**Sampling quadcopter with floats**

**Who and why**
- A student environmental club studies ponds and their banks. Wading in disturbs the water and the mud.
- It wants a quadcopter that lands on water or shore and brings back air, water and soil.
- Volume: 2 a year, a working craft and its spare.
- Cost: a middle-priced product. Members repair it themselves with plain machines.

**Samples from each flight**
- 0.5 L of air, 30 g of water and 8 g of soft soil.
- Water must not pick up traces of earlier samples.
- Each sample comes off by hand.

**Flight**
- 15 minutes of hover on one charge.
- Take-off mass: 4 kg at most.
- Full thrust: at least twice the weight.
- Span over the blade tips: 1.2 m at most.

**Landing**
- Withstands touchdown at 1 m/s on firm ground, with no sampler touching first.
- Floats on calm fresh water, with at least 40 % more buoyancy than weight.
- Has a place to tie a line at each corner, for tethered trials and recovery.

**Must carry**
- The club's single-board computer: 58 x 82 mm, M3 holes on 52 x 76 mm.
- Its flight controller, GPS receiver and telemetry radio with a rod antenna.
- Its laser range sensor (48 mm base), which must measure height above the ground.

**Safety and care**
- One switch stops rotors and samplers. A hand reaches it without entering a propeller's disc.
- Electronics survive fresh-water splashes.
- A broken rotor arm is exchanged with hand tools.

The designer's answer:

**What the brief turns into**

I estimate 3.0 kg, or 29 N. Four cases size the craft: full thrust, touchdown at 1 m/s, floating, and the recoil of the soil sampler. The last is the awkward one. If the craft stands on its floats and a sampler at the tail pushes down slowly, the tail lifts at about 29 N x 136/334 = 12 N. The edge of a thin 18 mm tube has 43 mm², so soil of 0.3 MPa already asks 13 N, before friction. The soil tool must therefore strike, and use the craft's inertia.

**Rotors that hover for 15 minutes**

A 4,500 mAh pack at 22.2 V holds 100 Wh. With 15 inch propellers I estimate 330 W in hover, so 15 minutes takes 83 Wh. At equal efficiency 12 inch propellers need about 410 W and empty the pack in under 15 minutes. With rotors 340 mm from the centre, the span is 680 + 381 = 1,061 mm, and neighbouring discs stand 100 mm apart. That lane matters later.

Direct-drive outrunners turn the propellers, two each way. Even if all 330 W reached the shafts at about 4,700 rpm, each would need 83 W / 492 rad/s = 0.17 N·m, against 0.25 rated. Full thrust is 22 N each, 88 N together.

**Arms and hub**

Carbon tube is lighter, but its dust needs extraction that a plain workshop may lack. I take 14 x 0.8 mm tube of 7075 aluminium. At the outer root clamp, 22 N x 254 mm = 5.6 N·m gives 54 MPa, and the rotor end rises 2.3 mm. Dowels at both ends keep the motor level.

Two 1.2 mm plates of 7075 sandwich the arm roots, 21.5 mm apart. They take the arms' bending as push and pull, and the power board fits between them.

**Deck and buoyancy**

A 320 mm square deck carries the samplers. Solid 6 mm phenolic laminate would weigh about 0.86 kg. I rout it from below to a 1 mm skin with ribs, and leave thick pads at the screws. The ribs under the hub widen towards the posts, since they carry the landing.

Two foam floats, 89 mm across and 300 long, displace 3.6 L with their bores plugged. Alone they leave only 20 % over 3.0 kg. Four hollow foam cells under the deck add 1.8 L and help to level the craft.

**The soil shot**

Carbon dioxide at 5 bar drives a cylinder in the lane between the rear rotors, where its cap stays 28 mm clear of the blades. The probe needs 156 mm of travel from a safe rest height. A single stage would make the barrel 78 mm longer, either under water or higher above the blades. Two stages of 78 mm keep it to 119 mm.

The first stage gives 707 mm² x 0.5 MPa = 353 N, the second 113 N. Held on, 353 N would throw a 29 N craft. So a 20 cm³ chamber meters each shot and refills through a 0.2 mm orifice. I estimate 140 N on rock and size the structure for 210 N. Two aluminium angles under the deck take this from the tail to the hub's posts. The return springs give 20 N and 7 N at rest, against about 6 N and 3 N of friction and weight.

**Air and water without cross-traces**

Two small 12 V diaphragm pumps lie side by side in one printed holder. One blows through a boom and check valve into a 0.5 L bag, in 0.5 / 2.7 min = 11 s. The bag hangs ahead of the deck, where it can swell.

Pumping water directly would leave each pond in the pump. Instead, the second pump draws air out of a closed jar, and water rises into it through a strainer. Only the jar, cap and intake get wet.

**Making two a year**

Nothing here repays a mould.
- The hub's plates are laser-cut; arms, angles, switch boom and floats are sawn and drilled, the mast only sawn.
- Arm sockets, mounts and clamps are milled, with open tube seats that a cutter reaches from one side.
- Cylinder parts, boom, jar and posts are turned. Acetal bushes guide anodised rods.
- Holders are printed in ASA, with a flat face to stand on. The collar, GPS foot and float anchors are sintered nylon, since their undercuts would need supports.
- The gas pipe and the bag's elbow are bent tube.

Motors, propellers, speed controllers, battery, pumps, valves, regulator, seals and avionics are bought.

**Leads and hoses**

Phase leads run inside the arms. Every loom on the power board has its own pin count, from 2 to 16, so none can be swapped. A stiff pipe takes the gas up through the propellers' plane, 29 mm from the blades, where a loose hose could stray.

The arming switch gates transistors in the battery's return. The lane between the left rotors is only 100 mm wide, so a switch on the deck would draw the hand in on edge between turning blades. A 12 mm square aluminium tube therefore carries it out beside the battery's way in, with its leads inside. The tips reach 240 + 191 = 431 mm to the left, and the switch stands at 450. The tube weighs 40 g.

**Assembly and service**

Arms, hub, cylinder and floats are built on the bench, then joined at the deck. The battery slides in from the left under the hub and is strapped down. The foam cells are bonded after it, because one covers the strap's way; changing the strap means cutting that cell off. Propellers, probe, jar, cartridge and bag come last. The jar unscrews, the bag pulls off, and one thumb screw frees the probe. An exchanged arm means opening the hub, because the root block holds its inner end.

**Check against the brief**

- Air, 0.5 L: bag and pump suit it; to be tested.
- Water, 30 g: the jar holds 50 cm³ below its cap; filling to be tested.
- Soil, 8 g: to be tested. I expect a full 30 mm core only at about 0.15 MPa, and about 13 mm at 0.5 MPa. Firmer soil needs further shots into the same hole; tests must show how many bring 8 g.
- No traces in the water: met for the pump; jar, cap and intake must be rinsed or changed, and so must the probe, which dips into the same water.
- Samples off by hand: met.
- Hover, 15 minutes: to be tested. It holds at 3.0 kg. With foam of 150 kg/m³ the craft would reach 3.5 kg, take about 415 W and miss. Floats and cells hold 4.0 L of foam, which is therefore ordered at 30 kg/m³ at most, or 0.12 kg; lighter foam dents sooner. The cover named below may add 0.1 kg: 3.12 kg takes about 350 W, or 88 Wh of the pack's 100.
- Mass under 4 kg: met, 3.0 kg by estimate.
- Thrust twice the weight: met by estimate, 3.0 times.
- Span: met, 1,061 mm.
- Landing at 1 m/s: to be tested; I estimate 67 MPa in the deck, against 100. The probe rests 11.5 mm above the floats' underside, the jar 23.5.
- Buoyancy: met. 5.35 L is 78 % over the weight.
- Lines at the corners: met, four cleats.
- Computer, controller, GPS and radio: met; three posts hold the computer on its 52 x 76 mm pattern, and the others have their places on the hub.
- Height above ground: met. Through a closed deck the range sensor would read only the deck. Its two lenses look down over 44 x 20 mm, and an opening of 48 x 24 mm leaves them 2 mm all round. The sensor's own lead comes up between them with only 0.75 mm on either side, so it must be glued to the sensor's base there, or it could sway into the view. The solenoid valve stands right of the middle, so that its gas hose passes 5 mm beside this view and not across it.
- Stop switch: met. It stands 19 mm beyond the tips, and 99 mm from the nearest disc in plan.
- Splashes: missed. The power and sampler boards must be varnished, and clear tape must shut the openings for card, USB and lamp in the flight controller's case; the model shows neither. The computer and radio stand bare on the hub and need a cover. Its cooling has to be worked out first: a shut one of 64 x 88 x 53 mm, which just clears the radio's jack, has 0.022 m², and at 7 W/m²K the 9 W inside would warm it by about 59 K. It must also let the antenna through, and come off under the GPS receiver, which overhangs the computer by 11 mm.
- Arm exchange: met with the spare arm that goes with each craft, ready-wired with motor and plug. It swaps with hand tools alone but costs a fifth motor. A bare arm would need a soldering iron, because the 9 mm wide motor plug doesn't pass the arm's 7 mm lead hole and must come off the leads and go on again. Wiring the next spare still takes one. For either right arm, the controller must first be peeled off its pad, because its case overhangs the arm's post screw; for the left front arm, the computer and radio must first come off, because they stand over its screws.
- Repair with plain machines: not shown for the laser-cut plates and sintered pieces, which need stocked spares or a simpler shape. The cell over the strap must be made removable.
- Cost: not costed; pieces and work must be priced before release.

Other points stay open. The centre of mass lies about 24 mm aft, so the rear rotors work about 10 % harder. Afloat, the bow sits about 4 degrees down, a full bag touches the water, and righting is weak enough to rule out waves. The probe dips too, so soil is taken last. A shot on rock may pitch the craft 18 degrees; the blades touch at 29, but the full bag meets flat ground at about 13, so the shot must be weaker or the bag hang higher. The switch's boom ends 29 mm beyond the tips and may catch on reeds; whether the craft will land among them is a question to the club, still unanswered.

The model that follows doesn't have the cover for computer and radio yet, and this holds up its release.

design.py (build123d, millimetres) builds the pieces and their assembly, and ends with product, the parts list, where each made piece names the folder of its shop programs. Its other words: bodies: what moves as one, the first standing still; joins: how the copies of a body hold; joints: a tree, each at 0 in the pose drawn; holds_by: the pair that keeps a setting, or hand, or load; stops: copies that meet at the end of a range; springs: their two ends; cables: drawn only; order: each copy with the way it comes from, and how far; show: about six seconds of the product at work; yearly: how many are made in a year; spec: the ratings, loads, sizes and flows of such a product; drives: what moves each axis; tools: tool points with their payload; balances: it walks, flies, swims or balances. Part 1 of 4:

FILE: design.py
"""Quadcopter on two floats, with samplers for air, water and soil."""

import math

from build123d import *


UP = (Align.CENTER, Align.CENTER, Align.MIN)
DOWN = (Align.CENTER, Align.CENTER, Align.MAX)
CUT = Mode.SUBTRACT
SIDES = (1, -1)
LEAD_IN, GLUE_PLAY = 0.4, 0.1
THREAD_ROOT = 0.7  # depth of a thread's chamfer and relief, in pitches
RELIEF_W = 2

# Screws
M3, M3_CORE, M3_CLEAR, M3_HEAD_ROOM, BUTTON_SINK = 3, 2.5, 3.4, 6.2, 2
M2, M2_CLEAR = 2, 2.4
ST22_PILOT, ST22_CLEAR, ST22_HEAD_ROOM = 1.7, 2.6, 4.6
ST29_PILOT = 2.3
PILOT_DEPTH, BOSS_D = 9, 5.6  # for screws that cut their thread in a printed piece
INSERT_OVER, INSERT_L = 1, 4  # a heat-set insert is so much wider than its thread
PCB_T = 1.6

ROTOR_R = 340
ARM_ANGLES = (45, 135, 225, 315)
ARM_Z = 293
ARM_D, ARM_WALL = 14, 0.8
ARM_FROM, ARM_TO = 50, 356
ROOT_GROMMET_L, ROOT_GROMMET_BORE, GROMMET_GRIP = 5, 10, 0.15
LEAD_HOLE_D, LEAD_HOLE_X = 7, -20  # the phase leads enter the arm under the bell's rim

# Tube clamp, the same at the root and under the motor: each ear bears on a heel at its tip, so that the screw draws the strap tight
CLAMP_W, CLAMP_WALL, CLAMP_SPAN, CLAMP_FILLET = 8, 1.4, 32, 1.6
CLAMP_EAR_Z, CLAMP_EAR_T, CLAMP_HEEL = 4.5, 3, 1.5
CLAMP_HOLES = 25
DOWEL_D, DOWEL_L, DOWEL_SEAT, DOWEL_HOLE, MOUNT_DOWEL_X = 2.5, 6, 2.48, 2.55, 7  # a dowel at each end of the arm keeps the motor's seat level

# Root block: cradles the arm's inner end and joins both hub plates, which take the arm's moment as push and pull
BLOCK_DROP, BLOCK_FOOT, BLOCK_ARCH = 10.5, 7, 1.8

# Arm socket; heights count from the arm's axis
WING_Z, WING_T = 8, 3
SEAT_Z = WING_Z + WING_T
ROOT_CLAMPS = (61, 86)
ROOT_MID = sum(ROOT_CLAMPS) / 2
SOCKET_WAIST = [(66, 17), (68, 7), (79, 7), (81, 17)]  # between its two clamps
SOCKET_OUTLINE = [(54, 17), *SOCKET_WAIST, (90, 17), (99, 8), (105, 8)]
SOCKET_R = 3.5
RIB_W, RIB_Z = 13, 4
DOWEL_RS = (ROOT_MID, ROTOR_R + MOUNT_DOWEL_X)

# Motor mount
MOUNT_W, MOUNT_R = 37, 2
NECK_W, NECK_X, NECK_Z, NECK_FILLET = 18, -30, 0.5, 3.5
MOUNT_GAP = 10
MOUNT_FLOOR = 2
SHAFT_ROOM = 9

# Motor 4006: four M3 on a 25 circle; propeller seat with a 4 mm pilot and two M3, 12 apart
MOTOR_D, MOTOR_H, MOTOR_HOLES = 44, 17.5, CLAMP_HOLES
MOTOR_BASE_D, MOTOR_BASE_T = 32, 3.5
MOTOR_TUBE_D, MOTOR_TUBE_H = 13, 12.5
SHAFT_D, SHAFT_FROM, SHAFT_TO = 4, -0.5, 24
BEARING_D, BEARING_W, BEARING_ZS = 9, 4, (1, 8.5)  # 684ZZ
STATOR_D, STATOR_Z, STACK, TEETH = 39.8, 5.8, 6, 18
YOKE_D, TOOTH_W, SHOE_T, COIL_OVER = 21, 1.8, 1.1, 0.8
MAGNETS, MAGNET_T, BELL_WALL, BELL_TOP = 24, 1, 0.8, 13
BELL_HUB_D, BELL_HUB_T, SPOKES, SPOKE_W = 16, 4.5, 5, 2.2
PROP_HOLES = 12

# Propeller 15 x 5: radius, y of the straight and of the curved edge, z of the leading and of the trailing edge, thickness
PROP_HUB_L, PROP_HUB_W, PROP_HUB_T = 32, 14, 2.6
BLADE = [(10, 6.4, -6.4, 1.1, 1.1, 1.2), (18, 6.4, -7.4, 1.4, 0.6, 1.6), (31, 6.2, -16, 1.9, -3.6, 2.2), (46, 5.9, -22.5, 2.2, -6.2, 2.4),
         (71, 5.3, -26.3, 2.5, -6.5, 2.2), (100, 4.6, -24.8, 2.7, -3.6, 1.9), (131, 3.8, -20.5, 2.8, -0.8, 1.6),
         (167, 2.9, -13, 2.8, 1, 1.2), (184, 2.5, -7, 2.8, 1.9, 0.9), (190.5, 2.3, -3.4, 2.8, 2.3, 0.6)]
PROP_CAP_L, PROP_CAP_W, PROP_CAP_T, PROP_CAP_HOLE = 20, 9, 1, 4.3

HUB_Z, HUB_T = ARM_Z + SEAT_Z, 1.2
HUB_TOP = HUB_Z + HUB_T
HUB_W, HUB_CHAMFER = 152, 22
EAR_Z = ARM_Z + CLAMP_EAR_Z
SPACER_D, SPACER_BORE = 6, 3.2
BELLY_T = HUB_T  # the bottom plate
BELLY_TOP = ARM_Z - BLOCK_DROP
BELLY_Z = BELLY_TOP - BELLY_T
BELLY_OUTLINE = [(14, -38), (35, -59), (59, -35), (38, -14), (38, 14), (59, 35), (28, 66)]
BELLY_R, BELLY_BAY_R, BELLY_WINDOW = 4, 20, 28
POST_D, POST_THREAD = 6, 7.5
TIES = [(24, 35.5), (-24, 35.5)]


def polar(r, angle, across=0.0):
    """The point r along a ray at that angle, and so far to its left."""
    c, s = math.cos(math.radians(angle)), math.sin(math.radians(angle))
    return (r * c - across * s, r * s + across * c)


POST_X, POST_Y = polar(ROOT_CLAMPS[0], 45, -CLAMP_HOLES / 2)
POSTS = [(sx * POST_X, sy * POST_Y) for sy in SIDES for sx in SIDES]
BLOCK_HOLES = [(y, x) for x, y in POSTS]
NUT_HOLES = [polar(ROOT_CLAMPS[1], a, s * CLAMP_HOLES / 2) for a in ARM_ANGLES for s in SIDES]

# Power board with the speed controllers on its diagonals
POWER_SPACER_L = 4  # keeps the solder pins off the metal plate
POWER_Z = BELLY_TOP + POWER_SPACER_L
POWER_TOP = POWER_Z + PCB_T
POWER_W, POWER_CHAMFER = 88, 20
POWER_PATTERN = 30.5  # the usual square of flight electronics, turned by 45 degrees
POWER_HOLES = [polar(POWER_PATTERN / math.sqrt(2), a) for a in (0, 90, 180, 270)]
BOARD_HOLE, TIE_ROOM = 3.2, 7
ESC_L, ESC_W, ESC_H, ESC_R = 26, 13, 5, 24
ESC_PINS, ESC_HOLE = [(-9, 3.25), (-9, -3.25)], 2.2
MOTOR_PLUG_L, MOTOR_NOSE, PLUG_GRIP = 5, (4, 8, 3), 0.08  # grip's length; nose's length, width and height; spring of the contacts
PH_PITCH, PH_ENDS, PH_DEEP, PH_HIGH, PH_PLUG = 2, 1.9, 7.6, 4.8, 2.5  # JST PH
PH_TOP_DEEP, PH_TOP_HIGH = 4.5, 6
XT_W, XT_H, XT_L, XT_PITCH, XT_NOSE, XT_HOLE = 15.6, 8.2, 16, 7.2, 7, 2.7  # XT60
# A tongue of the board, held by a post, brings the battery's plug out from under the top plate
TONGUE_X, TONGUE_FRONT, TONGUE_REAR, TONGUE_POST = -73, -8, POWER_W / 2 - POWER_CHAMFER, (-67, 19)
XT_PINS_AT = (TONGUE_X + 12.9, 3)
LOOM_PINS, SAMPLER_PINS = 16, 5
# Sockets at the board's edge: the way they face, place along the edge, pins. No two have the same count, so that no looms can be swapped
PORTS = {"controller": (0, 0, LOOM_PINS), "sensor": (90, 0, 4), "switch": (90, 11, 3), "valve": (90, -10, 2),
         "computer": (180, 16, 6), "sampler": (270, -12.5, SAMPLER_PINS), "gps": (270, 4, 7)}

DECK_W, DECK_T, DECK_R, DECK_Y, DECK_TOP = 320, 6, 1, 38, 242
DECK_Z = DECK_TOP - DECK_T
SKIN, DECK_RIM, DECK_RIB, POCKET_R = 1, 3, 3, 6  # pockets in the underside
SCREW_PAD, POST_PAD, JAR_PAD, TAIL_BEAM = 10, 14, 40, 20  # left at full thickness, so that no screw bears on the skin
SADDLE_Y = 69
RIB_YS = [DECK_Y - SADDLE_Y, SADDLE_Y - DECK_Y, DECK_Y + SADDLE_Y]
HAUNCH_W = 9.5  # the two ribs under the hub carry a landing, and widen from the floats to the posts
TAIL_Y = DECK_Y + (DECK_W - TAIL_BEAM) / 2
# Two angles under the deck take the probe's kick from the tail beam to the posts
KEEL_H, KEEL_W, KEEL_T, KEEL_L, KEEL_GAUGE = 20, 10, 1.5, 236, 6.5
KEEL_Y = (TAIL_Y - POST_Y) / 2
KEEL_HOLES = [(s * (KEEL_Y + k * POST_Y), KEEL_GAUGE) for s in SIDES for k in SIDES]  # the same from both ends, so that it fits either side
CLEAT_L, CLEAT_W, CLEAT_H, CLEAT_WAIST, CLEAT_FLANGE, CLEAT_R = 24, 14, 11, 8, 2, 207
CLEAT_SCREWS = (-8, 0)

# Floats
FLOAT_D, FLOAT_BORE, FLOAT_L, FLOAT_X, FLOAT_Z = 89, 25, 300, 161, 189
FLOAT_SCREW_X, FLOAT_SCREW_SINK = 154, 3  # the floats hang on long screws and anchors in their bores
SADDLE_L, SADDLE_H, SADDLE_FROM, SADDLE_TO = 16, 11, 132, 159
SLEEVE_D, SLEEVE_HOLE, SLEEVE_PLAY, SLEEVE_Z = 7, 6.8, 0.6, 7  # the saddle's sleeve is tight in the foam and stands on the anchor
ANCHOR_D, ANCHOR_L, ANCHOR_DISC, ANCHOR_LEAD = 26, 12, 2, 0.8  # tight in the bore, which its two discs shut
# The floats are short and lie aft of the centre of mass; four shut foam cells under the deck level the craft and right it in pitch
BOW_L, BOW_W, BOW_DEEP, BOW_NOSE, BOW_RAKE = 152, 56, 80, 4, 112
BOW_WALL, BOW_SIDE, BOW_R = 4, 3, 8.5
BOW_CELLS = [(-88, -121.5, 0), (-17, -121.5, 0), (88, 83, 180), (-88, 183, 180)]  # the nose's place, and the turn from nose forward

# Battery: lies in a well of the deck, with a strap on the end that stands out from under the hub
BATTERY_L, BATTERY_W, BATTERY_H, BATTERY_X, BATTERY_EDGE = 150, 56, 34, -25, 3
WELL_L, WELL_W, WELL_DEEP, WELL_FLOOR = 152, 59, 3, 1.5
DRAIN_W, DRAIN_XS = 46, (-38, 16)
BATTERY_Z = DECK_TOP - WELL_DEEP
WELL_Z = BATTERY_Z - WELL_FLOOR
GUARD_D, GUARD_T = 58, 5  # foam over the pack: it keeps the screw heads off the cells, and gives when they swell
STRAP_W, STRAP_T, STRAP_X, STRAP_SLOT, STRAP_SLOT_L = 20, 1.2, -82, 3, 21
SWITCH_AT, SWITCH_HOLE, SWITCH_BUSH = (-450, 41), 6.2, 9  # beyond the blade tips, so that no hand goes between the discs
# A square tube beside the battery's way in carries the switch; its bore passes the leads and their plug, a JST PHR-3
SWITCH_BOOM_W, SWITCH_BOOM_WALL, SWITCH_BOOM_ROOT, SWITCH_BOOM_END, SWITCH_BOOM_STEP = 12, 1, -110, 10, 26
SWITCH_SCREWS = [(x, SWITCH_AT[1]) for x in (-121, -139)]  # between the foam cells and the float

# Pumps and their holder
PUMP_D, PUMP_L, PUMP_CAP_T, PUMP_AXIS = 27, 54, 4, 18
PUMP_Y, PUMP_PITCH, HOLDER_X = -95, 65, -13.5
PUMP_Z = DECK_TOP + PUMP_AXIS
AIR_X, WATER_X = HOLDER_X - PUMP_PITCH / 2, HOLDER_X + PUMP_PITCH / 2
NOZZLE_D, NOZZLE_L, NOZZLE_BORE = 3, 6, 1.8
INLET_D, INLET_AT, INLET_H = 4.5, 19, 21
PUMP_SCREWS = [(10.3, 4.5), (-10.3, 4.5)]
PUMP_WALL, PUMP_THREAD, PUMP_HEAD, PUMP_BULKHEAD, PUMP_SHAFT, ARMATURE_D = 2.5, 10, 11, 25, 2, 16
HOLDER_L, CRADLE_W = 51, 40
HOLDER_Y = PUMP_Y + HOLDER_L / 2
TRAY_H, TRAY_WALL, TRAY_FLOOR = 12.6, 1.5, 2
BRIDGE_T, BRIDGE_H, BRIDGE_GAP, BRIDGE_HOLES, BRIDGE_SINK = 8.5, 17, 0.8, 33, 8
BRIDGE_YS = (-17.5, 17)
HOLDER_SCREW_X, HOLDER_FLOOR, HOLDER_WALL, HOLDER_HOLLOW = 38.5, 2, 2, 25
SAMPLER_W, SAMPLER_L, SAMPLER_H = 21, 46, 8.4
SAMPLER_TOP = DECK_TOP + SAMPLER_H + PCB_T
SAMPLER_HOLES, SAMPLER_HOLE = [(-7, -19.5), (7, 4)], 2.4
SAMPLER_LOOM, SAMPLER_PUMPS = (1, 11.5), [(-5, 19), (5, 19)]

# Air sampler
BOOM_D, BOOM_L, BOOM_FLANGE = 10, 89, 2.5
BOOM_BORE, BOOM_DEPTH = 5.5, 64
BOOM_THREAD, BOOM_PITCH, BOOM_THREAD_L, BOOM_MOUTH, NOSE_ROOT = 7, 0.75, 10, 7.6, 6  # M7 x 0.75, with an O-ring in its relief
BOOM_LEAD, BOOM_LEAD_L, BOOM_LEAD_R, NOSE_LAND = 8.2, 1, 0.2, 7.5  # a 17 degree lead-in to ISO 3601-2 takes the ring in
NOSE_SEAL_END = BOOM_LEAD_L + RELIEF_W
BOOM_TAPPED = BOOM_THREAD_L + 2 * BOOM_PITCH
BOOM_SEAL_D, BOOM_SEAL_L, BOOM_THROAT = 7.8, 1.6, 3.3
NOSE_L, NOSE_BORE, ELBOW_SEAT = 78, 3, 4.1
CHECK_D, CHECK_L, CHECK_SEAT = 6.3, 10, 20.1
PIPE_D, PIPE_WALL, PIPE_BEND, PIPE_SEAT = 4, 0.5, 8, 3.9
ELBOW_IN, ELBOW_DROP = 10, 16
NOSE_END = PUMP_Y - BOOM_L - NOSE_L
BAG_Y, BAG_Z = NOSE_END - PIPE_BEND, 226
# The filled bag, across its width: x, front and rear end, half height, and the share by which the front sinks between the two horns
PILLOW = [(0, -141, 28, 21, 0.75), (10, -142, 28, 20, 0.7), (20, -148, 28, 17.5, 0.3), (28, -161, 27, 14, 0), (35, -166, 26, 10.2, 0), (39, -165, 24, 6.6, 0), (41, -159, 18, 2.4, 0)]
PILLOW_FULL = 2.4  # 2 would make each section an ellipse
BAG_SEAM = [(14, -162), (35, -169), (46, -167), (49, -157), (45, -119), (44, -63), (43, 3), (44, 31), (40, 44), (26, 47)]
BAG_FILM, BAG_EYE, BAG_EYELET, BAG_EYE_Y = 0.4, 9, 14, -152
STEM_D, STEM_FROM, STEM_TO = 6, 10, 18

# Water sampler
JAR_AT, JAR_Z = (63, -98), 168
JAR_D, JAR_H, JAR_BORE, JAR_FLOOR, JAR_FOOT_R = 48, 50, 42.5, 2.5, 2
JAR_THREAD, JAR_PITCH, JAR_THREAD_L = 44, 1.5, 12  # M44 x 1.5
JAR_MOUTH, JAR_MOUTH_L, JAR_LEAD, JAR_LEAD_L = 44.4, 4.5, 45.4, 1.5  # an 18 degree lead-in takes the seal in
JAR_LAND, JAR_SEAL_ROOT, JAR_SEAL_W = 44.2, 41, 2.65
JAR_SEAL_END = JAR_LEAD_L + JAR_SEAL_W
JAR_RINGS, JAR_RING_D, JAR_RING_DEEP = (3, 7, 11), 3, 0.5
LID_Z = JAR_Z + JAR_H
LID_D, LID_H = 50, DECK_Z - LID_Z
LID_ROOM, LID_ROOF, LID_FLAT, LID_TURN, LID_DRILL = 37, 8, 23, 135, 5.5
LID_SCREWS = [polar(15, a) for a in (0, 120, 240)]
INTAKE_H = 6
INTAKE_L, INTAKE_BORE = 38, 2.5
FITTING_HEX, FITTING_HEX_H, FITTING_D, FITTING_AXIS, FITTING_REACH, FITTING_GRIP = 8, 4, 10.5, 12, 18.5, 15  # push-in elbow M5 for 4 mm tube
STRAINER_D, STRAINER_L, STRAINER_GRIP = 9, 18, 6
M5, M5_L, SUCTION_BARB_L, SUCTION_HOSE = 5, 4, 13, 5
HOSE_HOLE, BARB_ROOM, BARB_ROOM_H = 5.5, 10, 3.5

SOIL_Y, STROKE, BARREL_TOP = 222, 78, 320  # the stroke of each stage
PROBE_D, PROBE_BORE, PROBE_L, PROBE_EDGE, PROBE_BEVEL = 18, 16.4, 38, 17, 6
PLUG_L, PLUG_PLAY, PLUG_COLLAR = 7.5, 0.2, 2  # the probe slides onto its head, and a thumb screw keeps it
THUMB_DROP = 4.5  # the thumb screw under the probe's top: at home its head stays clear of the piston's foot
CORE_L, PLUG_D = PROBE_L - PLUG_L, PROBE_BORE - PLUG_PLAY
PROBE_VENT, PROBE_VENT_Z, PROBE_TURN = 3, CORE_L - 1.5, 135
FINE = 1  # pitch of the cylinder's threads
ROD_D, ROD_BORE, ROD_THREAD, STUD_L, ROD_TAPPED = 8, 5, 6, 10, 12  # M6 in both ends of a tube
BARREL_D, BORE, SLEEVE_OUT, INNER_BORE = 33, 30, 20, 17
PISTON_T, PISTON_PLAY, GUIDE_PLAY, BUFFER = 6, 0.2, 0.2, 2
SEAL_ROOT, INNER_SEAL_ROOT, SEAL_W, SEAL_H, SEAL_LIP, SEAL_GRIP = 26, 13, 2.65, 2.2, 0.5, 0.15  # lip seals, fitted with silicone grease
WIPER_W, WIPER_H = 2, 2.5
CLIP_GROOVE, CLIP_GROOVE_W, CLIP_T, CLIP_SINK = 17.8, 1.1, 1, 1.5  # DIN 472 17 x 1
END_D, END_H, END_FLOOR, END_PLAY, BUSH_FLANGE, BUSH_WALL = 36, 10.5, 1.5, 2, 4, 2
ROD_Z = PROBE_L + PLUG_COLLAR
PISTON_Z = BARREL_TOP - STROKE - PISTON_T
PISTON_FOOT = ROD_Z + STROKE + 0.5
PISTON_L = PISTON_Z + PISTON_T - PISTON_FOOT
INNER_Z = PISTON_Z - CLIP_SINK - CLIP_T - STROKE
ROD_L = INNER_Z - ROD_Z
PISTON_VENT, PISTON_VENT_Z = 2, INNER_Z - PISTON_FOOT
# Both springs are shot-peened against fatigue, since the cylinder has no room for more coils
SPRING_D, SPRING_WIRE, SPRING_COILS, SPRING_FREE, SPRING_L = 28.4, 1.7, 10, 161, 31  # 20 N at home and 50 N out, against 6 N of seal, wiper and weight
INNER_SPRING_D, INNER_SPRING_WIRE, INNER_SPRING_COILS, INNER_SPRING_FREE = 16, 1.1, 18, 144  # 7 N at home and 24 N out, against 3 N
SPRING_Z, INNER_SPRING_Z = PISTON_Z - SPRING_L, PISTON_FOOT + END_FLOOR + BUSH_FLANGE
INNER_SPRING_L = INNER_Z - INNER_SPRING_Z
BARREL_Z = SPRING_Z - BUSH_FLANGE
BARREL_L, END_Z = BARREL_TOP - BARREL_Z, BARREL_Z - END_FLOOR
LAND_D, LAND_L, LAND_LEAD, LAND_LEAD_L = 31.7, 7, 0.3, 1.1  # the cap's seal lies on a land above the thread, and never crosses it
BARREL_THREADS, BARREL_VENT, BARREL_VENT_Z = (END_H - END_FLOOR, 20), 3, PISTON_Z - BARREL_Z - 3  # the vents lie 35 above the water
BARREL_RINGS, BARREL_RING_D, BARREL_RING_DEEP = (29, 31.5), 2, 0.3
RELIEF_D = 33.4
HEAD_D, HEAD_AF, HEAD_H, HEAD_ROOF, HEAD_TURN = 44, 41, 32, 6, 15
HEAD_TOP = BARREL_TOP + HEAD_ROOF
HEAD_SKIRT, HEAD_SKIRT_D, HEAD_LAND_AT, HEAD_LAND_D, HEAD_SEAL_AT, HEAD_SEAL_D, HEAD_SEAL_W = 7.5, 33.2, 20, 31.9, 21.5, 34.1, 2
G18, G18_PITCH = 9.728, 0.907  # G1/8 port
BARB_H, GASKET_D, GASKET_BORE, GASKET_T = 25, 13.5, 10, 1
BARB_TOP = HEAD_TOP + GASKET_T + BARB_H
COLLAR_D, COLLAR_UP, COLLAR_SLIT = 38, 5, 1.5
COLLAR_DOWN = DECK_TOP - END_Z - END_H  # the end cap bears on the collar, and so passes the kick to it
COLLAR_EAR, COLLAR_EAR_T, COLLAR_EAR_H, COLLAR_SCREW_Y, COLLAR_TURN = 41, 4, 12, 25, 30
BREATHER_D, BREATHER_W = 35, 5  # a groove in the collar leads the vents to its slit
# A stiff pipe, clamped in the collar's ears, takes the gas up through the propellers' plane, 29 clear of the blades
RISER_D, RISER_WALL, RISER_BEND, RISER_DROP, RISER_Z, RISER_GAP = 6, 1, 18, 12, 222, 4
RISER_RISE = BARB_TOP + RISER_GAP + RISER_DROP - RISER_Z
TAB_R, TAB_L, TAB_T, JAW_T, TAB_PLAY = 13, 41, 3, 5.5, 0.4
TAB_Y = DECK_Y + DECK_W / 2 - SOIL_Y
TAB_HOLES = [(s * 5.5, TAB_Y - 11.5) for s in SIDES]

# Gas supply: the cartridge hangs neck up, so that the regulator draws gas and no liquid
GAS_AT = (-31, 123)
REGULATOR_L, REGULATOR_OUTLET, OUTLET_Y, NECK_HOLE = 40, 32, -14.5, 16
GAS_CRADLE_L, GAS_BRIDGE_Z, CRADLE_SCREWS = 16, 11.5, [(s * 12, -14) for s in SIDES]
CARTRIDGE_D, CARTRIDGE_L, NECK_THREAD, NECK_PITCH, NECK_L = 22, 88, 9.525, 1.058, 9  # 3/8-24 UNF
COUPLING_D, COUPLING_L = 10, 24
VALVE_AT, VALVE_L, VALVE_W, VALVE_H, COIL_L, COIL_H = (19, 50), 50, 18, 9, 20, 16  # its hose passes beside the range sensor's view
VALVE_PORTS, VALVE_HOLES, PORT_ROOM, PORT_DROP = 24, 42, 9, 15
EXHAUST_W, EXHAUST_L, EXHAUST_BARB = 13, 22, 16
# A shot is the 20 cm3 in a chamber at the valve's inlet, which refills through an orifice in 5 s: enough for the core, too little to throw the craft
CHAMBER_D, CHAMBER_L, CHAMBER_WALL, CHAMBER_NECK, ORIFICE, ORIFICE_L = 30, 35, 1, 9, 0.2, 5
GAS_HOSE, GAS_BEND, SUPPLY_HOSE, SUPPLY_BEND = 8, 27, 4, 13

# Computer stack
STACK_AT, STACK_W, STACK_L, STACK_R = (-45.5, -35), 58, 82, 3
STACK_CORNERS = [(26, -38), (26, 38), (-26, 38), (-26, -38)]
STACK_POSTS = STACK_CORNERS[:3]
FOOT_POST_L, STACK_POST_L = 10, 18
COMPUTER_Z = HUB_TOP + FOOT_POST_L
SHIELD_Z = COMPUTER_Z + PCB_T + STACK_POST_L
HEADER_H = 5
HEADER_BLOCKS = [((13, -36.5), 20, 7), ((24.5, -15), 7, 38)]
CARRIER_Z, CARRIER_T, CARRIER_BOSS = SHIELD_Z + PCB_T, 2.8, 3
CARRIER_NOTCH = (18.5, -31, 31)
CARRIER_WINDOW, CARRIER_WINDOW_AT = (22, 44), (0, 4)  # the shield's socket for the radio passes here
RADIO_Z = CARRIER_Z + CARRIER_T + CARRIER_BOSS
RADIO_T = 2
RADIO_PINS, PIN_PITCH, PIN_W, PIN_L = 6, 2.54, 0.64, 5  # a header under the radio takes 5 V and the serial line from the shield
RADIO_OUTLINE = [(-20, -20.5), (-6.5, -34), (13, -34), (29.5, -20), (29.5, 31.5), (-20, 31.5)]
RADIO_HOLES = [(-15.5, -19), (26.5, -19), (26.5, 27.5), (-15.5, 27.5)]
XBEE_X, XBEE_W, XBEE_FRONT, XBEE_REAR, XBEE_H = 4, 22, -17, 10.5, 6
ANTENNA_AT, ANTENNA_D, ANTENNA_L = (-21, -30.5), 10, 146
ANTENNA_CUP_D, ANTENNA_CUP_H = 13, 9

# Flight controller, GPS and range sensor
CONTROLLER_AT, CONTROLLER_W, CONTROLLER_L, CONTROLLER_H, CONTROLLER_WALL = (64, 1.5), 24, 69, 46, 1.5
PAD_W, PAD_L, PAD_T, PAD_R = 22, 60, 2, 2
LOOM_SLOT = (9, 42)
GPS_AT, FOOT_TURN = (5, -61), 45
FOOT_LONG, FOOT_SHORT, FOOT_W, FOOT_T, FOOT_BLOCK, FOOT_H, FOOT_SCREW_R, FOOT_FLOOR = 36, 30, 8.5, 2, 10, 14, 11, 3
FOOT_BUSH, FOOT_BUSH_HOLE = 5, 5.4  # the foot's spigot locates it
FOOT_SLOTS = [(0, 11.5, 9), (90, 10.5, 5)]  # direction, distance from the mast, length
MAST_D, MAST_WALL, MAST_L = 4, 0.7, 148
PUCK_D, PUCK_RIM, PUCK_CROWN_D, PUCK_CROWN, PUCK_BOSS_D, PUCK_BOSS = 65, 6.5, 32, 6, 12, 9
PUCK_LAMP = (1, 3, 3)  # window of the status lamp
PUCK_Z = HUB_TOP + FOOT_FLOOR + MAST_L
SENSOR_Y = 92
RING_D, RING_BORE, RING_H, RING_FLOOR, RING_EAR_D, RING_SINK = 57, 49, 8, 2, 10, 3
RING_EARS = [(16, -24), (-16, -24)]
SENSOR_HOLES, LENS_D, LENS_SINK, VIEW_PLAY = [(12, 16), (-12, 16)], 20, 2, 2  # the lenses look down through a slot in the ring and a wider one in the deck
SENSOR_D, SENSOR_BASE, HORN_X, HORN_D, HORN_NECK, HORN_H = 48, 5, 12, 26, 19, 25
SENSOR_HEAD = (47, 23, 13)
GPS_HOLE, COMPUTER_HOLE, PLUG_SLOT = (-22, -38), (-58, -16), (8, 18)  # the looms' plugs pass


def both_sides(half):
    """An outline from its half at x > 0."""
    return [*half, *[(-x, y) for x, y in reversed(half)]]


def shifted(points, by):
    return [(x + by[0], y + by[1]) for x, y in points]


FOOT_SCREWS = shifted([polar(s * FOOT_SCREW_R, FOOT_TURN) for s in SIDES], GPS_AT)
RING_SCREWS = shifted(RING_EARS, (0, SENSOR_Y))
STACK_SCREWS = shifted(STACK_POSTS, STACK_AT)
TOP_PLATE_HOLES = POSTS + BLOCK_HOLES + NUT_HOLES + TIES + FOOT_SCREWS + RING_SCREWS + STACK_SCREWS + [TONGUE_POST]
TOP_PLATE_SLOTS = [(CONTROLLER_AT, *LOOM_SLOT), (COMPUTER_HOLE, *PLUG_SLOT), (GPS_HOLE, *PLUG_SLOT)]
BOTTOM_PLATE_HOLES = POSTS + BLOCK_HOLES + TIES + POWER_HOLES
CLEAT_HOLES = shifted([polar(CLEAT_R + u, a) for a in ARM_ANGLES for u in CLEAT_SCREWS], (0, DECK_Y))
FLOAT_HOLES = [(sx * FLOAT_SCREW_X, DECK_Y + sy * SADDLE_Y) for sx in SIDES for sy in SIDES]
HOLDER_SCREWS = [(HOLDER_X + s * HOLDER_SCREW_X, HOLDER_Y + y) for s in SIDES for y in BRIDGE_YS]
JAR_SCREWS = shifted([polar(x, LID_TURN, y) for x, y in LID_SCREWS], JAR_AT)
KEEL_SCREWS = [(s * POST_X, TAIL_Y) for s in SIDES]
TAB_SCREWS = shifted(TAB_HOLES, (0, SOIL_Y))
GAS_SCREWS = shifted(CRADLE_SCREWS, GAS_AT)
VALVE_SCREWS = [(VALVE_AT[0] + s * VALVE_HOLES / 2, VALVE_AT[1]) for s in SIDES]
VALVE_OUT, VALVE_IN = ((VALVE_AT[0] + s * VALVE_PORTS / 2, VALVE_AT[1]) for s in SIDES)
COUPLING_END = GAS_AT[1] + OUTLET_Y - COUPLING_L
SUPPLY_HOLE = (GAS_AT[0], COUPLING_END - SUPPLY_BEND)
DECK_HOLES = CLEAT_HOLES + FLOAT_HOLES + POSTS + HOLDER_SCREWS + JAR_SCREWS + KEEL_SCREWS + TAB_SCREWS + GAS_SCREWS + VALVE_SCREWS + SWITCH_SCREWS
DECK_PORTS = [(JAR_AT, HOSE_HOLE), (SUPPLY_HOLE, HOSE_HOLE), (VALVE_OUT, PORT_ROOM), (VALVE_IN, PORT_ROOM), (GAS_AT, NECK_HOLE)]
DECK_SINKS = [(FLOAT_HOLES, FLOAT_SCREW_SINK), (JAR_SCREWS + KEEL_SCREWS, BUTTON_SINK)]
STRAP_SLOTS = [(STRAP_X, s * (WELL_W - STRAP_SLOT) / 2) for s in SIDES]


# ---------------------------------------------------------------- Hub and arms

def make_top_plate():
    with BuildPart() as plate:
        with BuildSketch() as outline:
            Rectangle(HUB_W, HUB_W)
            chamfer(outline.vertices(), HUB_CHAMFER)
            fillet(outline.vertices(), BELLY_R)
            for middle, wide, long in TOP_PLATE_SLOTS:
                with Locations(middle):
                    SlotOverall(long, wide, rotation=90, mode=CUT)
        extrude(amount=HUB_T)
        with Locations(*TOP_PLATE_HOLES):
            Hole(M3_CLEAR / 2)
        with Locations(GPS_AT):
            Hole(FOOT_BUSH_HOLE / 2)
    return plate.part


def make_bottom_plate():
    with BuildPart() as plate:
        with BuildSketch() as outline:
            Polygon(*both_sides(BELLY_OUTLINE), align=None)
            fillet(outline.vertices().sort_by_distance((0, 0, 0))[6:], BELLY_R)
            fillet(outline.vertices().sort_by_distance((0, 0, 0))[:6], BELLY_BAY_R)  # three bays, for the leads and for a finger on their plugs
            Circle(BELLY_WINDOW / 2, mode=CUT)
        extrude(amount=BELLY_T)
        with Locations(*BOTTOM_PLATE_HOLES):
            Hole(M3_CLEAR / 2)
    return plate.part


def make_arm():
    with BuildPart() as arm:
        with BuildSketch(Plane.YZ):
            Circle(ARM_D / 2)
            Circle(ARM_D / 2 - ARM_WALL, mode=CUT)
        extrude(amount=ARM_TO - ARM_FROM)
        with Locations((ROTOR_R + LEAD_HOLE_X - ARM_FROM, 0, 0)):
            Cylinder(LEAD_HOLE_D / 2, ARM_D, align=UP, mode=CUT)
        with Locations(*[(r - ARM_FROM, 0, 0) for r in DOWEL_RS]):
            Cylinder(DOWEL_HOLE / 2, ARM_D, align=UP, mode=CUT)
    return arm.part


def make_arm_socket():
    half = shifted(SOCKET_OUTLINE, (-ROOT_MID, 0))
    with BuildPart() as socket:
        with BuildSketch(Plane.XY.offset(WING_Z)) as wing:
            Polygon(*[(x, -y) for x, y in half], *reversed(half), align=None)
            fillet(wing.vertices().filter_by(lambda v: v.X < half[-1][0] - 1), SOCKET_R)
        extrude(amount=WING_T)
        with Locations(((half[0][0] + half[-1][0]) / 2, 0, RIB_Z)):
            Box(half[-1][0] - half[0][0], RIB_W, WING_Z - RIB_Z, align=UP)
        Cylinder(ARM_D / 2, 2 * ROOT_MID, rotation=(0, 90, 0), mode=CUT)
        with GridLocations(ROOT_CLAMPS[1] - ROOT_CLAMPS[0], CLAMP_HOLES, 2, 2):
            Hole(M3_CLEAR / 2)
        Hole(DOWEL_SEAT / 2)
    return socket.part


def make_tube_clamp():
    r, top, tip = ARM_D / 2, CLAMP_EAR_Z + CLAMP_EAR_T, CLAMP_SPAN / 2
    ear = [(r + CLAMP_WALL, 0), (r + CLAMP_WALL, CLAMP_EAR_Z), (tip, CLAMP_EAR_Z), (tip, WING_Z), (tip - CLAMP_HEEL, WING_Z), (r + LEAD_IN, top), (r, top - LEAD_IN)]
    with BuildPart() as clamp:
        with BuildSketch(Plane.YZ) as strap:
            Polygon(*both_sides(ear), align=None)
            Circle(r + CLAMP_WALL)
            fillet(strap.vertices().filter_by(lambda v: abs(v.Y - CLAMP_EAR_Z) < 0.01 and abs(v.X) < CLAMP_HOLES / 2), CLAMP_FILLET)
            Circle(r, mode=CUT)
            Rectangle(ARM_D, ARM_D, align=(Align.CENTER, Align.MIN), mode=CUT)
        extrude(amount=CLAMP_W / 2, both=True)
        with GridLocations(0, CLAMP_HOLES, 1, 2):
            Hole(M3_CLEAR / 2)
    return clamp.part


def make_root_block():
    """The deck post's screw passes the leg at -y; the other leg is tapped from both ends."""
    r, tip = ARM_D / 2, CLAMP_SPAN / 2
    leg = [(tip - BLOCK_FOOT - 3 * BLOCK_ARCH, BLOCK_ARCH - BLOCK_DROP), (tip - BLOCK_FOOT, -BLOCK_DROP), (tip, -BLOCK_DROP), (tip, WING_Z), (r + LEAD_IN, WING_Z), (r, WING_Z - LEAD_IN)]
    with BuildPart() as block:
        with BuildSketch(Plane.YZ):
            Polygon(*both_sides(leg), align=None)
            Circle(r, mode=CUT)
            Rectangle(ARM_D, ARM_D, align=(Align.CENTER, Align.MIN), mode=CUT)
        extrude(amount=CLAMP_W / 2, both=True)
        with Locations((0, -CLAMP_HOLES / 2)):
            Hole(M3_CLEAR / 2)
        with Locations((0, CLAMP_HOLES / 2)):
            Hole(M3_CORE / 2)
        with Locations((0, CLAMP_HOLES / 2, -BLOCK_DROP), (0, CLAMP_HOLES / 2, WING_Z - POST_THREAD)):
            Cylinder(M3 / 2, POST_THREAD, align=UP, mode=CUT)
    return block.part


def make_motor_mount():
    with BuildPart() as mount:
        with BuildSketch(Plane.XY.offset(WING_Z)) as plate:
            Rectangle(MOUNT_W, MOUNT_W)
            fillet(plate.vertices(), MOUNT_R)
            Rectangle(-NECK_X, NECK_W, align=(Align.MAX, Align.CENTER))
            fillet(plate.vertices().filter_by(lambda v: abs(v.X + MOUNT_W / 2) < 0.01 and abs(v.Y) < NECK_W / 2 + 0.01), NECK_FILLET)
        extrude(amount=WING_T)
        with BuildSketch(Plane.XY.offset(NECK_Z)):
            with Locations((NECK_X, 0)):
                Rectangle(MOUNT_W / 2 - NECK_X, NECK_W, align=(Align.MIN, Align.CENTER))
            Rectangle(MOUNT_GAP, NECK_W, mode=CUT)  # room for the clamp
        extrude(amount=WING_Z - NECK_Z)
        with BuildSketch(Plane.XY.offset(RIB_Z)):
            Rectangle(MOUNT_GAP, NECK_W)
            with GridLocations(0, RIB_W + MOUNT_GAP, 1, 2):
                RectangleRounded(MOUNT_GAP, MOUNT_GAP, CLAMP_FILLET, mode=CUT)
        extrude(amount=WING_Z - RIB_Z)
        Cylinder(ARM_D / 2, 2 * MOUNT_W, rotation=(0, 90, 0), mode=CUT)
        Hole(SHAFT_ROOM / 2)
        with Locations((LEAD_HOLE_X, 0)):
            Hole(LEAD_HOLE_D / 2)
        with Locations((MOUNT_DOWEL_X, 0)):
            Hole(DOWEL_SEAT / 2)
        with PolarLocations(MOTOR_HOLES / 2, 4):
            Hole(M3_CLEAR / 2)
        with GridLocations(MOTOR_HOLES, 0, 2, 1):
            Cylinder(M3_HEAD_ROOM / 2, SEAT_Z - MOUNT_FLOOR, align=UP, mode=CUT)
    return mount.part


def post(length):
    """A round post, drilled through and tapped M3 at both ends."""
    with BuildPart() as body:
        Cylinder(POST_D / 2, length, align=UP)
        chamfer(body.edges().filter_by(GeomType.CIRCLE), LEAD_IN)
        Hole(M3_CORE / 2)
        Cylinder(M3 / 2, POST_THREAD, align=UP, mode=CUT)
        with Locations((0, 0, length)):
            Cylinder(M3 / 2, POST_THREAD, align=DOWN, mode=CUT)
    return body.part


def make_deck_post():
    return post(BELLY_Z - DECK_TOP)


def make_hub_tie():
    return post(HUB_Z - BELLY_TOP)


def make_tongue_post():
    return post(HUB_Z - POWER_TOP)


# ---------------------------------------------------------------- Rotors

def make_motor_base():
    with BuildPart() as base:
        Cylinder(MOTOR_BASE_D / 2, MOTOR_BASE_T, align=UP)
        chamfer(base.edges().group_by(Axis.Z)[-1], 0.8)
        Cylinder(MOTOR_TUBE_D / 2, MOTOR_TUBE_H, align=UP)
        with PolarLocations(MOTOR_HOLES / 2 - 1.5, 4, 45):
            Hole(3)  # cooling air
        with PolarLocations(MOTOR_HOLES / 2, 4):
            Hole(M3 / 2)
        Hole(BEARING_D / 2 - 0.6)
        Cylinder(BEARING_D / 2, BEARING_ZS[0] + BEARING_W, align=UP, mode=CUT)
        with Locations((0, 0, BEARING_ZS[1])):
            Cylinder(BEARING_D / 2, BEARING_W, align=UP, mode=CUT)
    return base.part


def stator_lamination():
    with BuildSketch() as lamination:
        Circle(YOKE_D / 2)
        with PolarLocations(STATOR_D / 4, TEETH):
            Rectangle(STATOR_D / 2, TOOTH_W)
        with PolarLocations(STATOR_D / 2 - SHOE_T / 2, TEETH):
            Rectangle(SHOE_T, 3 * TOOTH_W)
        Circle(STATOR_D / 2, mode=Mode.INTERSECT)
        Circle(MOTOR_TUBE_D / 2, mode=CUT)
    return lamination.sketch


def make_motor_stator():
    lamination = stator_lamination()
    with BuildPart() as stator:
        with BuildSketch(Plane.XY.offset(STATOR_Z)):
            add(lamination)
        extrude(amount=STACK)
    return stator.part


def make_motor_windings():
    inner, outer, core = YOKE_D / 2 + 0.3, STATOR_D / 2 - SHOE_T - 0.3, make_motor_stator()
    with BuildPart() as windings:
        with BuildSketch(Plane.XY.offset(STATOR_Z - COIL_OVER)):
            with PolarLocations(0, TEETH):
                Polygon((inner, -1.5), (outer, -2.6), (outer, 2.6), (inner, 1.5), align=None)
        extrude(amount=STACK + 2 * COIL_OVER)
        with BuildSketch(Plane.XY.offset(STATOR_Z - COIL_OVER)):
            Circle(inner + 1)  # the links from coil to coil
            Circle(inner - 1, mode=CUT)
        extrude(amount=COIL_OVER / 2)
        add(core, mode=CUT)
    return windings.part


def make_motor_bell():
    r, hub = MOTOR_D / 2, BELL_HUB_D / 2
    with BuildPart() as bell:
        with BuildSketch(Plane.XZ):
            Polygon((hub - 1, MOTOR_H - 2.5), (r - 3, BELL_TOP), (r - 1, BELL_TOP - 0.5), (r - 1, BELL_TOP), (r - 3, BELL_TOP + 1), (hub - 1, MOTOR_H - 0.7), align=None)
        revolve(axis=Axis.Z)
        with BuildSketch():
            with PolarLocations(r / 2, SPOKES, 10):
                Rectangle(r, SPOKE_W)
        extrude(amount=MOTOR_H, mode=Mode.INTERSECT)
        with BuildSketch(Plane.XZ):
            lip = r - BELL_WALL - MAGNET_T
            Polygon((r - BELL_WALL, STATOR_Z), (r, STATOR_Z), (r, BELL_TOP - 0.5), (r - 0.5, BELL_TOP), (lip, BELL_TOP), (lip, STATOR_Z + STACK), (r - BELL_WALL, STATOR_Z + STACK), align=None)
        revolve(axis=Axis.Z)
        with Locations((0, 0, MOTOR_H)):
            Cylinder(hub, BELL_HUB_T, align=DOWN)
        Hole(SHAFT_D / 2)
        with GridLocations(0, PROP_HOLES, 1, 2):
            Hole(M3 / 2)
    return bell.part


def make_motor_magnets():
    r = MOTOR_D / 2 - BELL_WALL
    with BuildPart() as magnets:
        with BuildSketch(Plane.XY.offset(STATOR_Z)):
            Circle(r)
            Circle(r - MAGNET_T, mode=CUT)
            with PolarLocations(r - MAGNET_T, MAGNETS):
                Rectangle(1.5 * MAGNET_T, MAGNET_T, mode=CUT)
        extrude(amount=STACK)
    return magnets.part


def make_motor_shaft():
    with BuildPart() as shaft:
        with Locations((0, 0, SHAFT_FROM)):
            Cylinder(SHAFT_D / 2, SHAFT_TO - SHAFT_FROM, align=UP)
        chamfer(shaft.edges().filter_by(GeomType.CIRCLE), 0.3)
        with BuildSketch(Plane.XY.offset(BEARING_ZS[0] - 0.7)):
            Circle(3.5)  # retaining clip
        extrude(amount=0.6)
        with BuildSketch(Plane.XY.offset(MOTOR_TUBE_H + 0.1)):
            Circle(2.8)  # thrust shim
        extrude(amount=MOTOR_H - BELL_HUB_T - MOTOR_TUBE_H - 0.1)
    return shaft.part


def make_motor_bearing():
    with BuildPart() as bearing:
        Cylinder(BEARING_D / 2, BEARING_W, align=UP)
        Hole(SHAFT_D / 2 + 0.02)
        with BuildSketch(Plane.XY, Plane.XY.offset(BEARING_W - 0.3)):
            Circle(BEARING_D / 2 - 0.7)  # shields
            Circle(SHAFT_D / 2 + 0.8, mode=CUT)
        extrude(amount=0.3, mode=CUT)
    return bearing.part


def propeller(hand):
    """hand 1 turns anticlockwise, straight edge first. hand -1 has the same outline and turns clockwise, curved edge first."""
    with BuildPart() as prop:
        for r, straight, curved, high, low, thick in BLADE:
            lead, trail = (Vector(y, z) for y, z in zip((straight, curved)[::hand], (high, low)))
            on_chord = lambda f, rise: lead + (trail - lead) * f + Vector(0, rise * thick)
            with BuildSketch(Plane.YZ.offset(r)):
                with BuildLine():
                    Spline(lead, on_chord(0.1, 0.55), on_chord(0.35, 0.85), on_chord(0.7, 0.6), trail)
                    Spline(trail, on_chord(0.7, 0), on_chord(0.35, -0.15), on_chord(0.1, -0.25), lead)
                make_face()
        blade = loft()
        add(blade, rotation=(0, 0, 180))
        with BuildSketch():
            RectangleRounded(PROP_HUB_L, PROP_HUB_W, 3)
        extrude(amount=PROP_HUB_T)
        Hole(SHAFT_D / 2 + 0.03)
        with GridLocations(PROP_HOLES, 0, 2, 1):
            Hole(BOARD_HOLE / 2)
    return prop.part


def make_ccw_propeller():
    return propeller(1)


def make_cw_propeller():
    return propeller(-1)  # two rotors must turn each way, or the craft would spin


def make_propeller_cap():
    with BuildPart() as cap:
        with BuildSketch():
            SlotOverall(PROP_CAP_L, PROP_CAP_W)
            Circle(PROP_CAP_HOLE / 2, mode=CUT)
            with GridLocations(PROP_HOLES, 0, 2, 1):
                Circle(M3_CLEAR / 2, mode=CUT)
        extrude(amount=PROP_CAP_T)
    return cap.part


# ---------------------------------------------------------------- Deck and floats

def deck_pockets():
    haunch = [(FLOAT_SCREW_X, RIB_YS[1]), (POST_X, WELL_W / 2 + HAUNCH_W), (POST_X, WELL_W / 2 + DECK_RIB)]
    with BuildSketch() as bays:
        with Locations((0, DECK_Y)):
            Rectangle(DECK_W - 2 * DECK_RIM, DECK_W - 2 * DECK_RIM)
            with GridLocations(2 * POST_X, 0, 2, 1):
                Rectangle(DECK_RIB, DECK_W, mode=CUT)
            with PolarLocations(CLEAT_R + CLEAT_L / 2, 4, 45):
                SlotOverall(2 * CLEAT_L, CLEAT_WAIST, mode=CUT)
        with Locations(*[(0, y) for y in RIB_YS]):
            Rectangle(DECK_W, DECK_RIB, mode=CUT)
        with PolarLocations(0, 2):
            Polygon(*both_sides(haunch), align=None, mode=CUT)
        with Locations((HOLDER_X + HOLDER_SCREW_X, RIB_YS[0])):
            Rectangle(DECK_RIB, DECK_W, align=(Align.CENTER, Align.MAX), mode=CUT)
        with Locations((0, TAIL_Y)):
            Rectangle(2 * POST_X + SCREW_PAD, TAIL_BEAM, mode=CUT)
        with Locations((BATTERY_X, 0)):
            Rectangle(WELL_L + 2 * DECK_RIB, WELL_W, mode=CUT)
        with Locations((-DECK_W / 2, RIB_YS[1])):  # under the switch's boom
            Rectangle(DECK_W / 2 + SWITCH_BOOM_ROOT, SWITCH_AT[1] - RIB_YS[1] + SWITCH_BOOM_W / 2, align=Align.MIN, mode=CUT)
        for x, y in VALVE_SCREWS:
            with Locations((x, RIB_YS[1])):
                Rectangle(SCREW_PAD, y - RIB_YS[1] + SCREW_PAD / 2, align=(Align.CENTER, Align.MIN), mode=CUT)
        for points, d in ((POSTS + FLOAT_HOLES, POST_PAD), (HOLDER_SCREWS + GAS_SCREWS, SCREW_PAD), ([JAR_AT], JAR_PAD), ([GAS_AT], PUMP_D)):
            with Locations(*points):
                Circle(d / 2, mode=CUT)
    with BuildSketch() as pockets:
        add([bay for bay in bays.faces() if bay.area > POCKET_R ** 2])
        offset(amount=-POCKET_R)  # in and out again rounds the corners for the cutter
        offset(amount=POCKET_R)
    return pockets.sketch


def deck_well():
    with BuildSketch() as well, Locations((BATTERY_X, 0)):
        RectangleRounded(WELL_L, WELL_W, POCKET_R)
    return well.sketch


def deck_drains():
    with BuildSketch() as drains, Locations(*[(x, 0) for x in DRAIN_XS]):
        RectangleRounded(DRAIN_W, DRAIN_W, POCKET_R)
    return drains.sketch


def make_deck():
    """Origin under the rotors' centre."""
    pockets, well, drains = deck_pockets(), deck_well(), deck_drains()
    with BuildPart() as deck:
        with BuildSketch():
            with Locations((0, DECK_Y)):
                RectangleRounded(DECK_W, DECK_W, DECK_R)
            with Locations(*STRAP_SLOTS):
                SlotCenterToCenter(STRAP_SLOT_L, STRAP_SLOT, mode=CUT)
            add(drains, mode=CUT)
            with Locations((0, SENSOR_Y)):
                SlotCenterToCenter(2 * HORN_X, LENS_D + 2 * VIEW_PLAY, mode=CUT)  # the range sensor's view of the ground
        extrude(amount=DECK_T)
        extrude(pockets, amount=DECK_T - SKIN, dir=(0, 0, 1), mode=CUT)
        for z, deep in ((0, WELL_Z - DECK_Z), (BATTERY_Z - DECK_Z, WELL_DEEP)):  # the strap passes under the well's floor
            with BuildSketch(Plane.XY.offset(z)):
                add(well)
            extrude(amount=deep, mode=CUT)
        with Locations(*DECK_HOLES):
            Hole(M3_CLEAR / 2)
        for points, deep in DECK_SINKS:
            with Locations(*[(x, y, DECK_T) for x, y in points]):
                Hole(M3_HEAD_ROOM / 2, deep)
        for point, d in DECK_PORTS:
            with Locations(point):
                Hole(d / 2)
        with Locations(JAR_AT):
            Cylinder(BARB_ROOM / 2, BARB_ROOM_H, align=UP, mode=CUT)
    return deck.part


def make_keel():
    with BuildPart() as keel:
        with BuildSketch(Plane.XZ):
            Trapezoid(KEEL_L, KEEL_H, 45, align=(Align.CENTER, Align.MIN))
        extrude(amount=-KEEL_W)
        with Locations((0, KEEL_T, KEEL_T)):
            Box(KEEL_L, KEEL_W, KEEL_H, align=(Align.CENTER, Align.MIN, Align.MIN), mode=CUT)
        with Locations(*KEEL_HOLES):
            Hole(M3_CLEAR / 2)
    return keel.part


def make_cleat():
    groove = (CLEAT_W - CLEAT_WAIST) / 2
    half = [(CLEAT_W / 2, 0), (CLEAT_W / 2, CLEAT_FLANGE), (CLEAT_WAIST / 2, CLEAT_FLANGE + groove),
            (CLEAT_WAIST / 2, CLEAT_H - CLEAT_FLANGE - groove), (CLEAT_W / 2, CLEAT_H - CLEAT_FLANGE), (CLEAT_W / 2, CLEAT_H)]
    with BuildPart() as cleat:
        with BuildSketch(Plane.YZ):
            Polygon(*both_sides(half), align=None)
        extrude(amount=CLEAT_L / 2, both=True)
        with Locations(*[(u, 0) for u in CLEAT_SCREWS]):
            Cylinder(ST29_PILOT / 2, PILOT_DEPTH, align=UP, mode=CUT)
    return cleat.part

def make_float():
    with BuildPart() as hull:
        with BuildSketch(Plane.XZ):
            Circle(FLOAT_D / 2)
            Circle(FLOAT_BORE / 2, mode=CUT)
        extrude(amount=FLOAT_L / 2, both=True)
        with Locations(*[(FLOAT_SCREW_X - FLOAT_X, s * SADDLE_Y) for s in SIDES]):
            Cylinder(SLEEVE_HOLE / 2, FLOAT_D, align=UP, mode=CUT)
    return hull.part


def bow_profile():
    with BuildSketch() as profile:
        Polygon((0, 0), (0, -BOW_NOSE), (BOW_RAKE, -BOW_DEEP), (BOW_L, -BOW_DEEP), (BOW_L, 0), align=None)
    return profile.sketch


def make_bow_float():
    """Lies on its side, nose at the origin."""
    profile = bow_profile()
    with BuildPart() as cell:
        extrude(profile, amount=BOW_W - BOW_SIDE)
        with BuildSketch(Plane.XY.offset(BOW_SIDE)) as hollow:
            add(profile)
            offset(amount=-BOW_WALL, kind=Kind.INTERSECTION)
            fillet(hollow.vertices(), BOW_R)
        extrude(amount=BOW_W, mode=CUT)
    return cell.part


def make_bow_float_lid():
    profile = bow_profile()
    with BuildPart() as lid:
        extrude(profile, amount=BOW_SIDE)
    return lid.part


def make_float_saddle():
    with BuildPart() as saddle:
        with BuildSketch(Plane.XZ):
            with Locations((SADDLE_FROM - FLOAT_X, DECK_Z - FLOAT_Z)):
                Rectangle(SADDLE_TO - SADDLE_FROM, SADDLE_H, align=(Align.MIN, Align.MAX))
            Circle(FLOAT_D / 2, mode=CUT)
        extrude(amount=SADDLE_L / 2, both=True)
        with Locations((FLOAT_SCREW_X - FLOAT_X, 0, SLEEVE_Z)):
            Cylinder(SLEEVE_D / 2, DECK_Z - FLOAT_Z - SLEEVE_Z, align=UP)
            Cylinder(M3_CLEAR / 2, FLOAT_D, align=UP, mode=CUT)
        chamfer(saddle.faces().sort_by(Axis.Z)[0].outer_wire().edges(), LEAD_IN)
    return saddle.part


def make_float_anchor():
    with BuildPart() as anchor:
        Cylinder(ANCHOR_D / 2, ANCHOR_L, rotation=(90, 0, 0))
        chamfer(anchor.edges().filter_by(GeomType.CIRCLE), ANCHOR_LEAD)
        Box(ANCHOR_D, ANCHOR_L - 2 * ANCHOR_DISC, ANCHOR_D, align=DOWN, mode=CUT)
        with Locations((FLOAT_SCREW_X - FLOAT_X, 0, FLOAT_BORE)):
            CounterBoreHole(M3_CLEAR / 2, (SLEEVE_D + SLEEVE_PLAY) / 2, FLOAT_BORE - SLEEVE_Z)
        with Locations((FLOAT_SCREW_X - FLOAT_X, 0)):
            Cylinder((M3 + INSERT_OVER) / 2, INSERT_L, align=UP, mode=CUT)
    return anchor.part


# ---------------------------------------------------------------- Pumps, air sampler

def make_pump_holder():
    tray = PUMP_PITCH - CRADLE_W
    with BuildPart() as holder:
        with GridLocations(PUMP_PITCH, 0, 2, 1):
            Box(CRADLE_W, HOLDER_L, PUMP_AXIS, align=UP)
        Box(tray, HOLDER_L, TRAY_H, align=UP)
        with Locations((0, TRAY_WALL, TRAY_FLOOR)):
            Box(tray - 2 * TRAY_WALL, HOLDER_L, TRAY_H, align=UP, mode=CUT)
        with Locations(*SAMPLER_HOLES):
            Cylinder(BOSS_D / 2, SAMPLER_H, align=UP)
        with Locations(*[(x, y, SAMPLER_H) for x, y in SAMPLER_HOLES]):
            Hole(ST22_PILOT / 2, SAMPLER_H - TRAY_FLOOR)
        with Locations(*[(s * PUMP_PITCH / 2, 0, PUMP_AXIS) for s in SIDES]):
            Cylinder(PUMP_D / 2, HOLDER_L, rotation=(90, 0, 0), mode=CUT)
            with Locations(*[(s * BRIDGE_HOLES / 2, y) for s in SIDES for y in BRIDGE_YS]):
                Hole(ST22_PILOT / 2, PILOT_DEPTH)
        with BuildSketch(Plane.XZ) as hollows:
            with GridLocations(PUMP_PITCH, 0, 2, 1):
                Rectangle(CRADLE_W - 2 * HOLDER_WALL, PUMP_AXIS - HOLDER_WALL, align=(Align.CENTER, Align.MIN))
            chamfer(hollows.vertices().group_by(Axis.Y)[-1], (CRADLE_W - PUMP_D) / 2)
        extrude(amount=HOLDER_HOLLOW / 2, both=True, mode=CUT)
        with Locations(*[(s * HOLDER_SCREW_X, y, PUMP_AXIS) for s in SIDES for y in BRIDGE_YS]):
            CounterBoreHole(M3_CLEAR / 2, M3_HEAD_ROOM / 2, PUMP_AXIS - HOLDER_FLOOR)
    return holder.part


def make_bridge():
    with BuildPart() as bridge:
        with BuildSketch(Plane.XZ):
            with Locations((0, BRIDGE_GAP)):
                Rectangle(CRADLE_W, BRIDGE_H - BRIDGE_GAP, align=(Align.CENTER, Align.MIN))
            Circle(PUMP_D / 2, mode=CUT)
        extrude(amount=BRIDGE_T / 2, both=True)
        with Locations(*[(s * BRIDGE_HOLES / 2, 0, BRIDGE_H) for s in SIDES]):
            CounterBoreHole(ST22_CLEAR / 2, ST22_HEAD_ROOM / 2, BRIDGE_SINK)
    return bridge.part


def make_pump_cap():
    """The pump's pieces lie along z, face at z = 0, motor below; the inlet points to +y."""
    with BuildPart() as cap:
        Cylinder(PUMP_D / 2, PUMP_CAP_T, align=DOWN)
        Cylinder(NOZZLE_D / 2, NOZZLE_L, align=UP)
        chamfer(cap.edges().group_by(Axis.Z)[-1], 0.3)
        Hole(NOZZLE_BORE / 2)
        with Locations(*PUMP_SCREWS):
            Hole(M2_CLEAR / 2)
    return cap.part


def make_pump_body():
    room = PUMP_D / 2 - PUMP_WALL
    with BuildPart() as body:
        with Locations((0, 0, -PUMP_CAP_T)):
            Cylinder(PUMP_D / 2, PUMP_L - PUMP_CAP_T, align=DOWN)
        with BuildSketch(Plane.XZ):
            with Locations((0, -INLET_AT)):
                Circle(INLET_D / 2)
        extrude(amount=-INLET_H)
        with BuildSketch(Plane.XZ):
            with Locations((0, -INLET_AT)):
                Circle(NOZZLE_BORE / 2)
        extrude(amount=-INLET_H, mode=CUT)
        with Locations((0, 0, -PUMP_HEAD)):
            Cylinder(room, PUMP_BULKHEAD - PUMP_HEAD, align=DOWN, mode=CUT)  # crank and diaphragm chamber
        with Locations((0, 0, -PUMP_BULKHEAD - PUMP_WALL)):
            Cylinder(ARMATURE_D / 2 + 0.5, PUMP_L - PUMP_BULKHEAD - 2 * PUMP_WALL, align=DOWN, mode=CUT)  # between the field magnets
        with Locations((0, 0, -PUMP_BULKHEAD)):
            Hole(PUMP_SHAFT / 2 + 0.02, PUMP_L)
        with Locations((0, 0, -PUMP_L)), GridLocations(10, 0, 2, 1):
            Cylinder(1, PUMP_WALL, align=UP, mode=CUT)  # cooling air
        Hole(NOZZLE_BORE / 2, PUMP_HEAD)
        with Locations(*PUMP_SCREWS):
            Hole(M2 / 2, PUMP_THREAD)
    return body.part


def make_pump_armature():
    core_top = -PUMP_BULKHEAD - PUMP_WALL - 2
    with BuildPart() as armature:
        with Locations((0, 0, core_top)):
            Cylinder(ARMATURE_D / 2, 14, align=DOWN)
            with PolarLocations(ARMATURE_D / 2, 3):
                Box(ARMATURE_D / 2, 2, 14, align=DOWN, mode=CUT)  # three poles
        with Locations((0, 0, -PUMP_BULKHEAD - PUMP_WALL - 0.1)):
            Cylinder(2.5, PUMP_L - PUMP_BULKHEAD - 2 * PUMP_WALL - 0.2, align=DOWN)  # commutator and thrust collars
        with Locations((0, 0, -PUMP_BULKHEAD + 1)):
            Cylinder(PUMP_SHAFT / 2, PUMP_L - PUMP_BULKHEAD, align=DOWN)
            Cylinder(4.5, 4, align=UP)  # crank
        with Locations((2.5, 0, -PUMP_BULKHEAD + 5)):
            Cylinder(0.8, 8, align=UP)  # the pin that rocks the diaphragms
    return armature.part
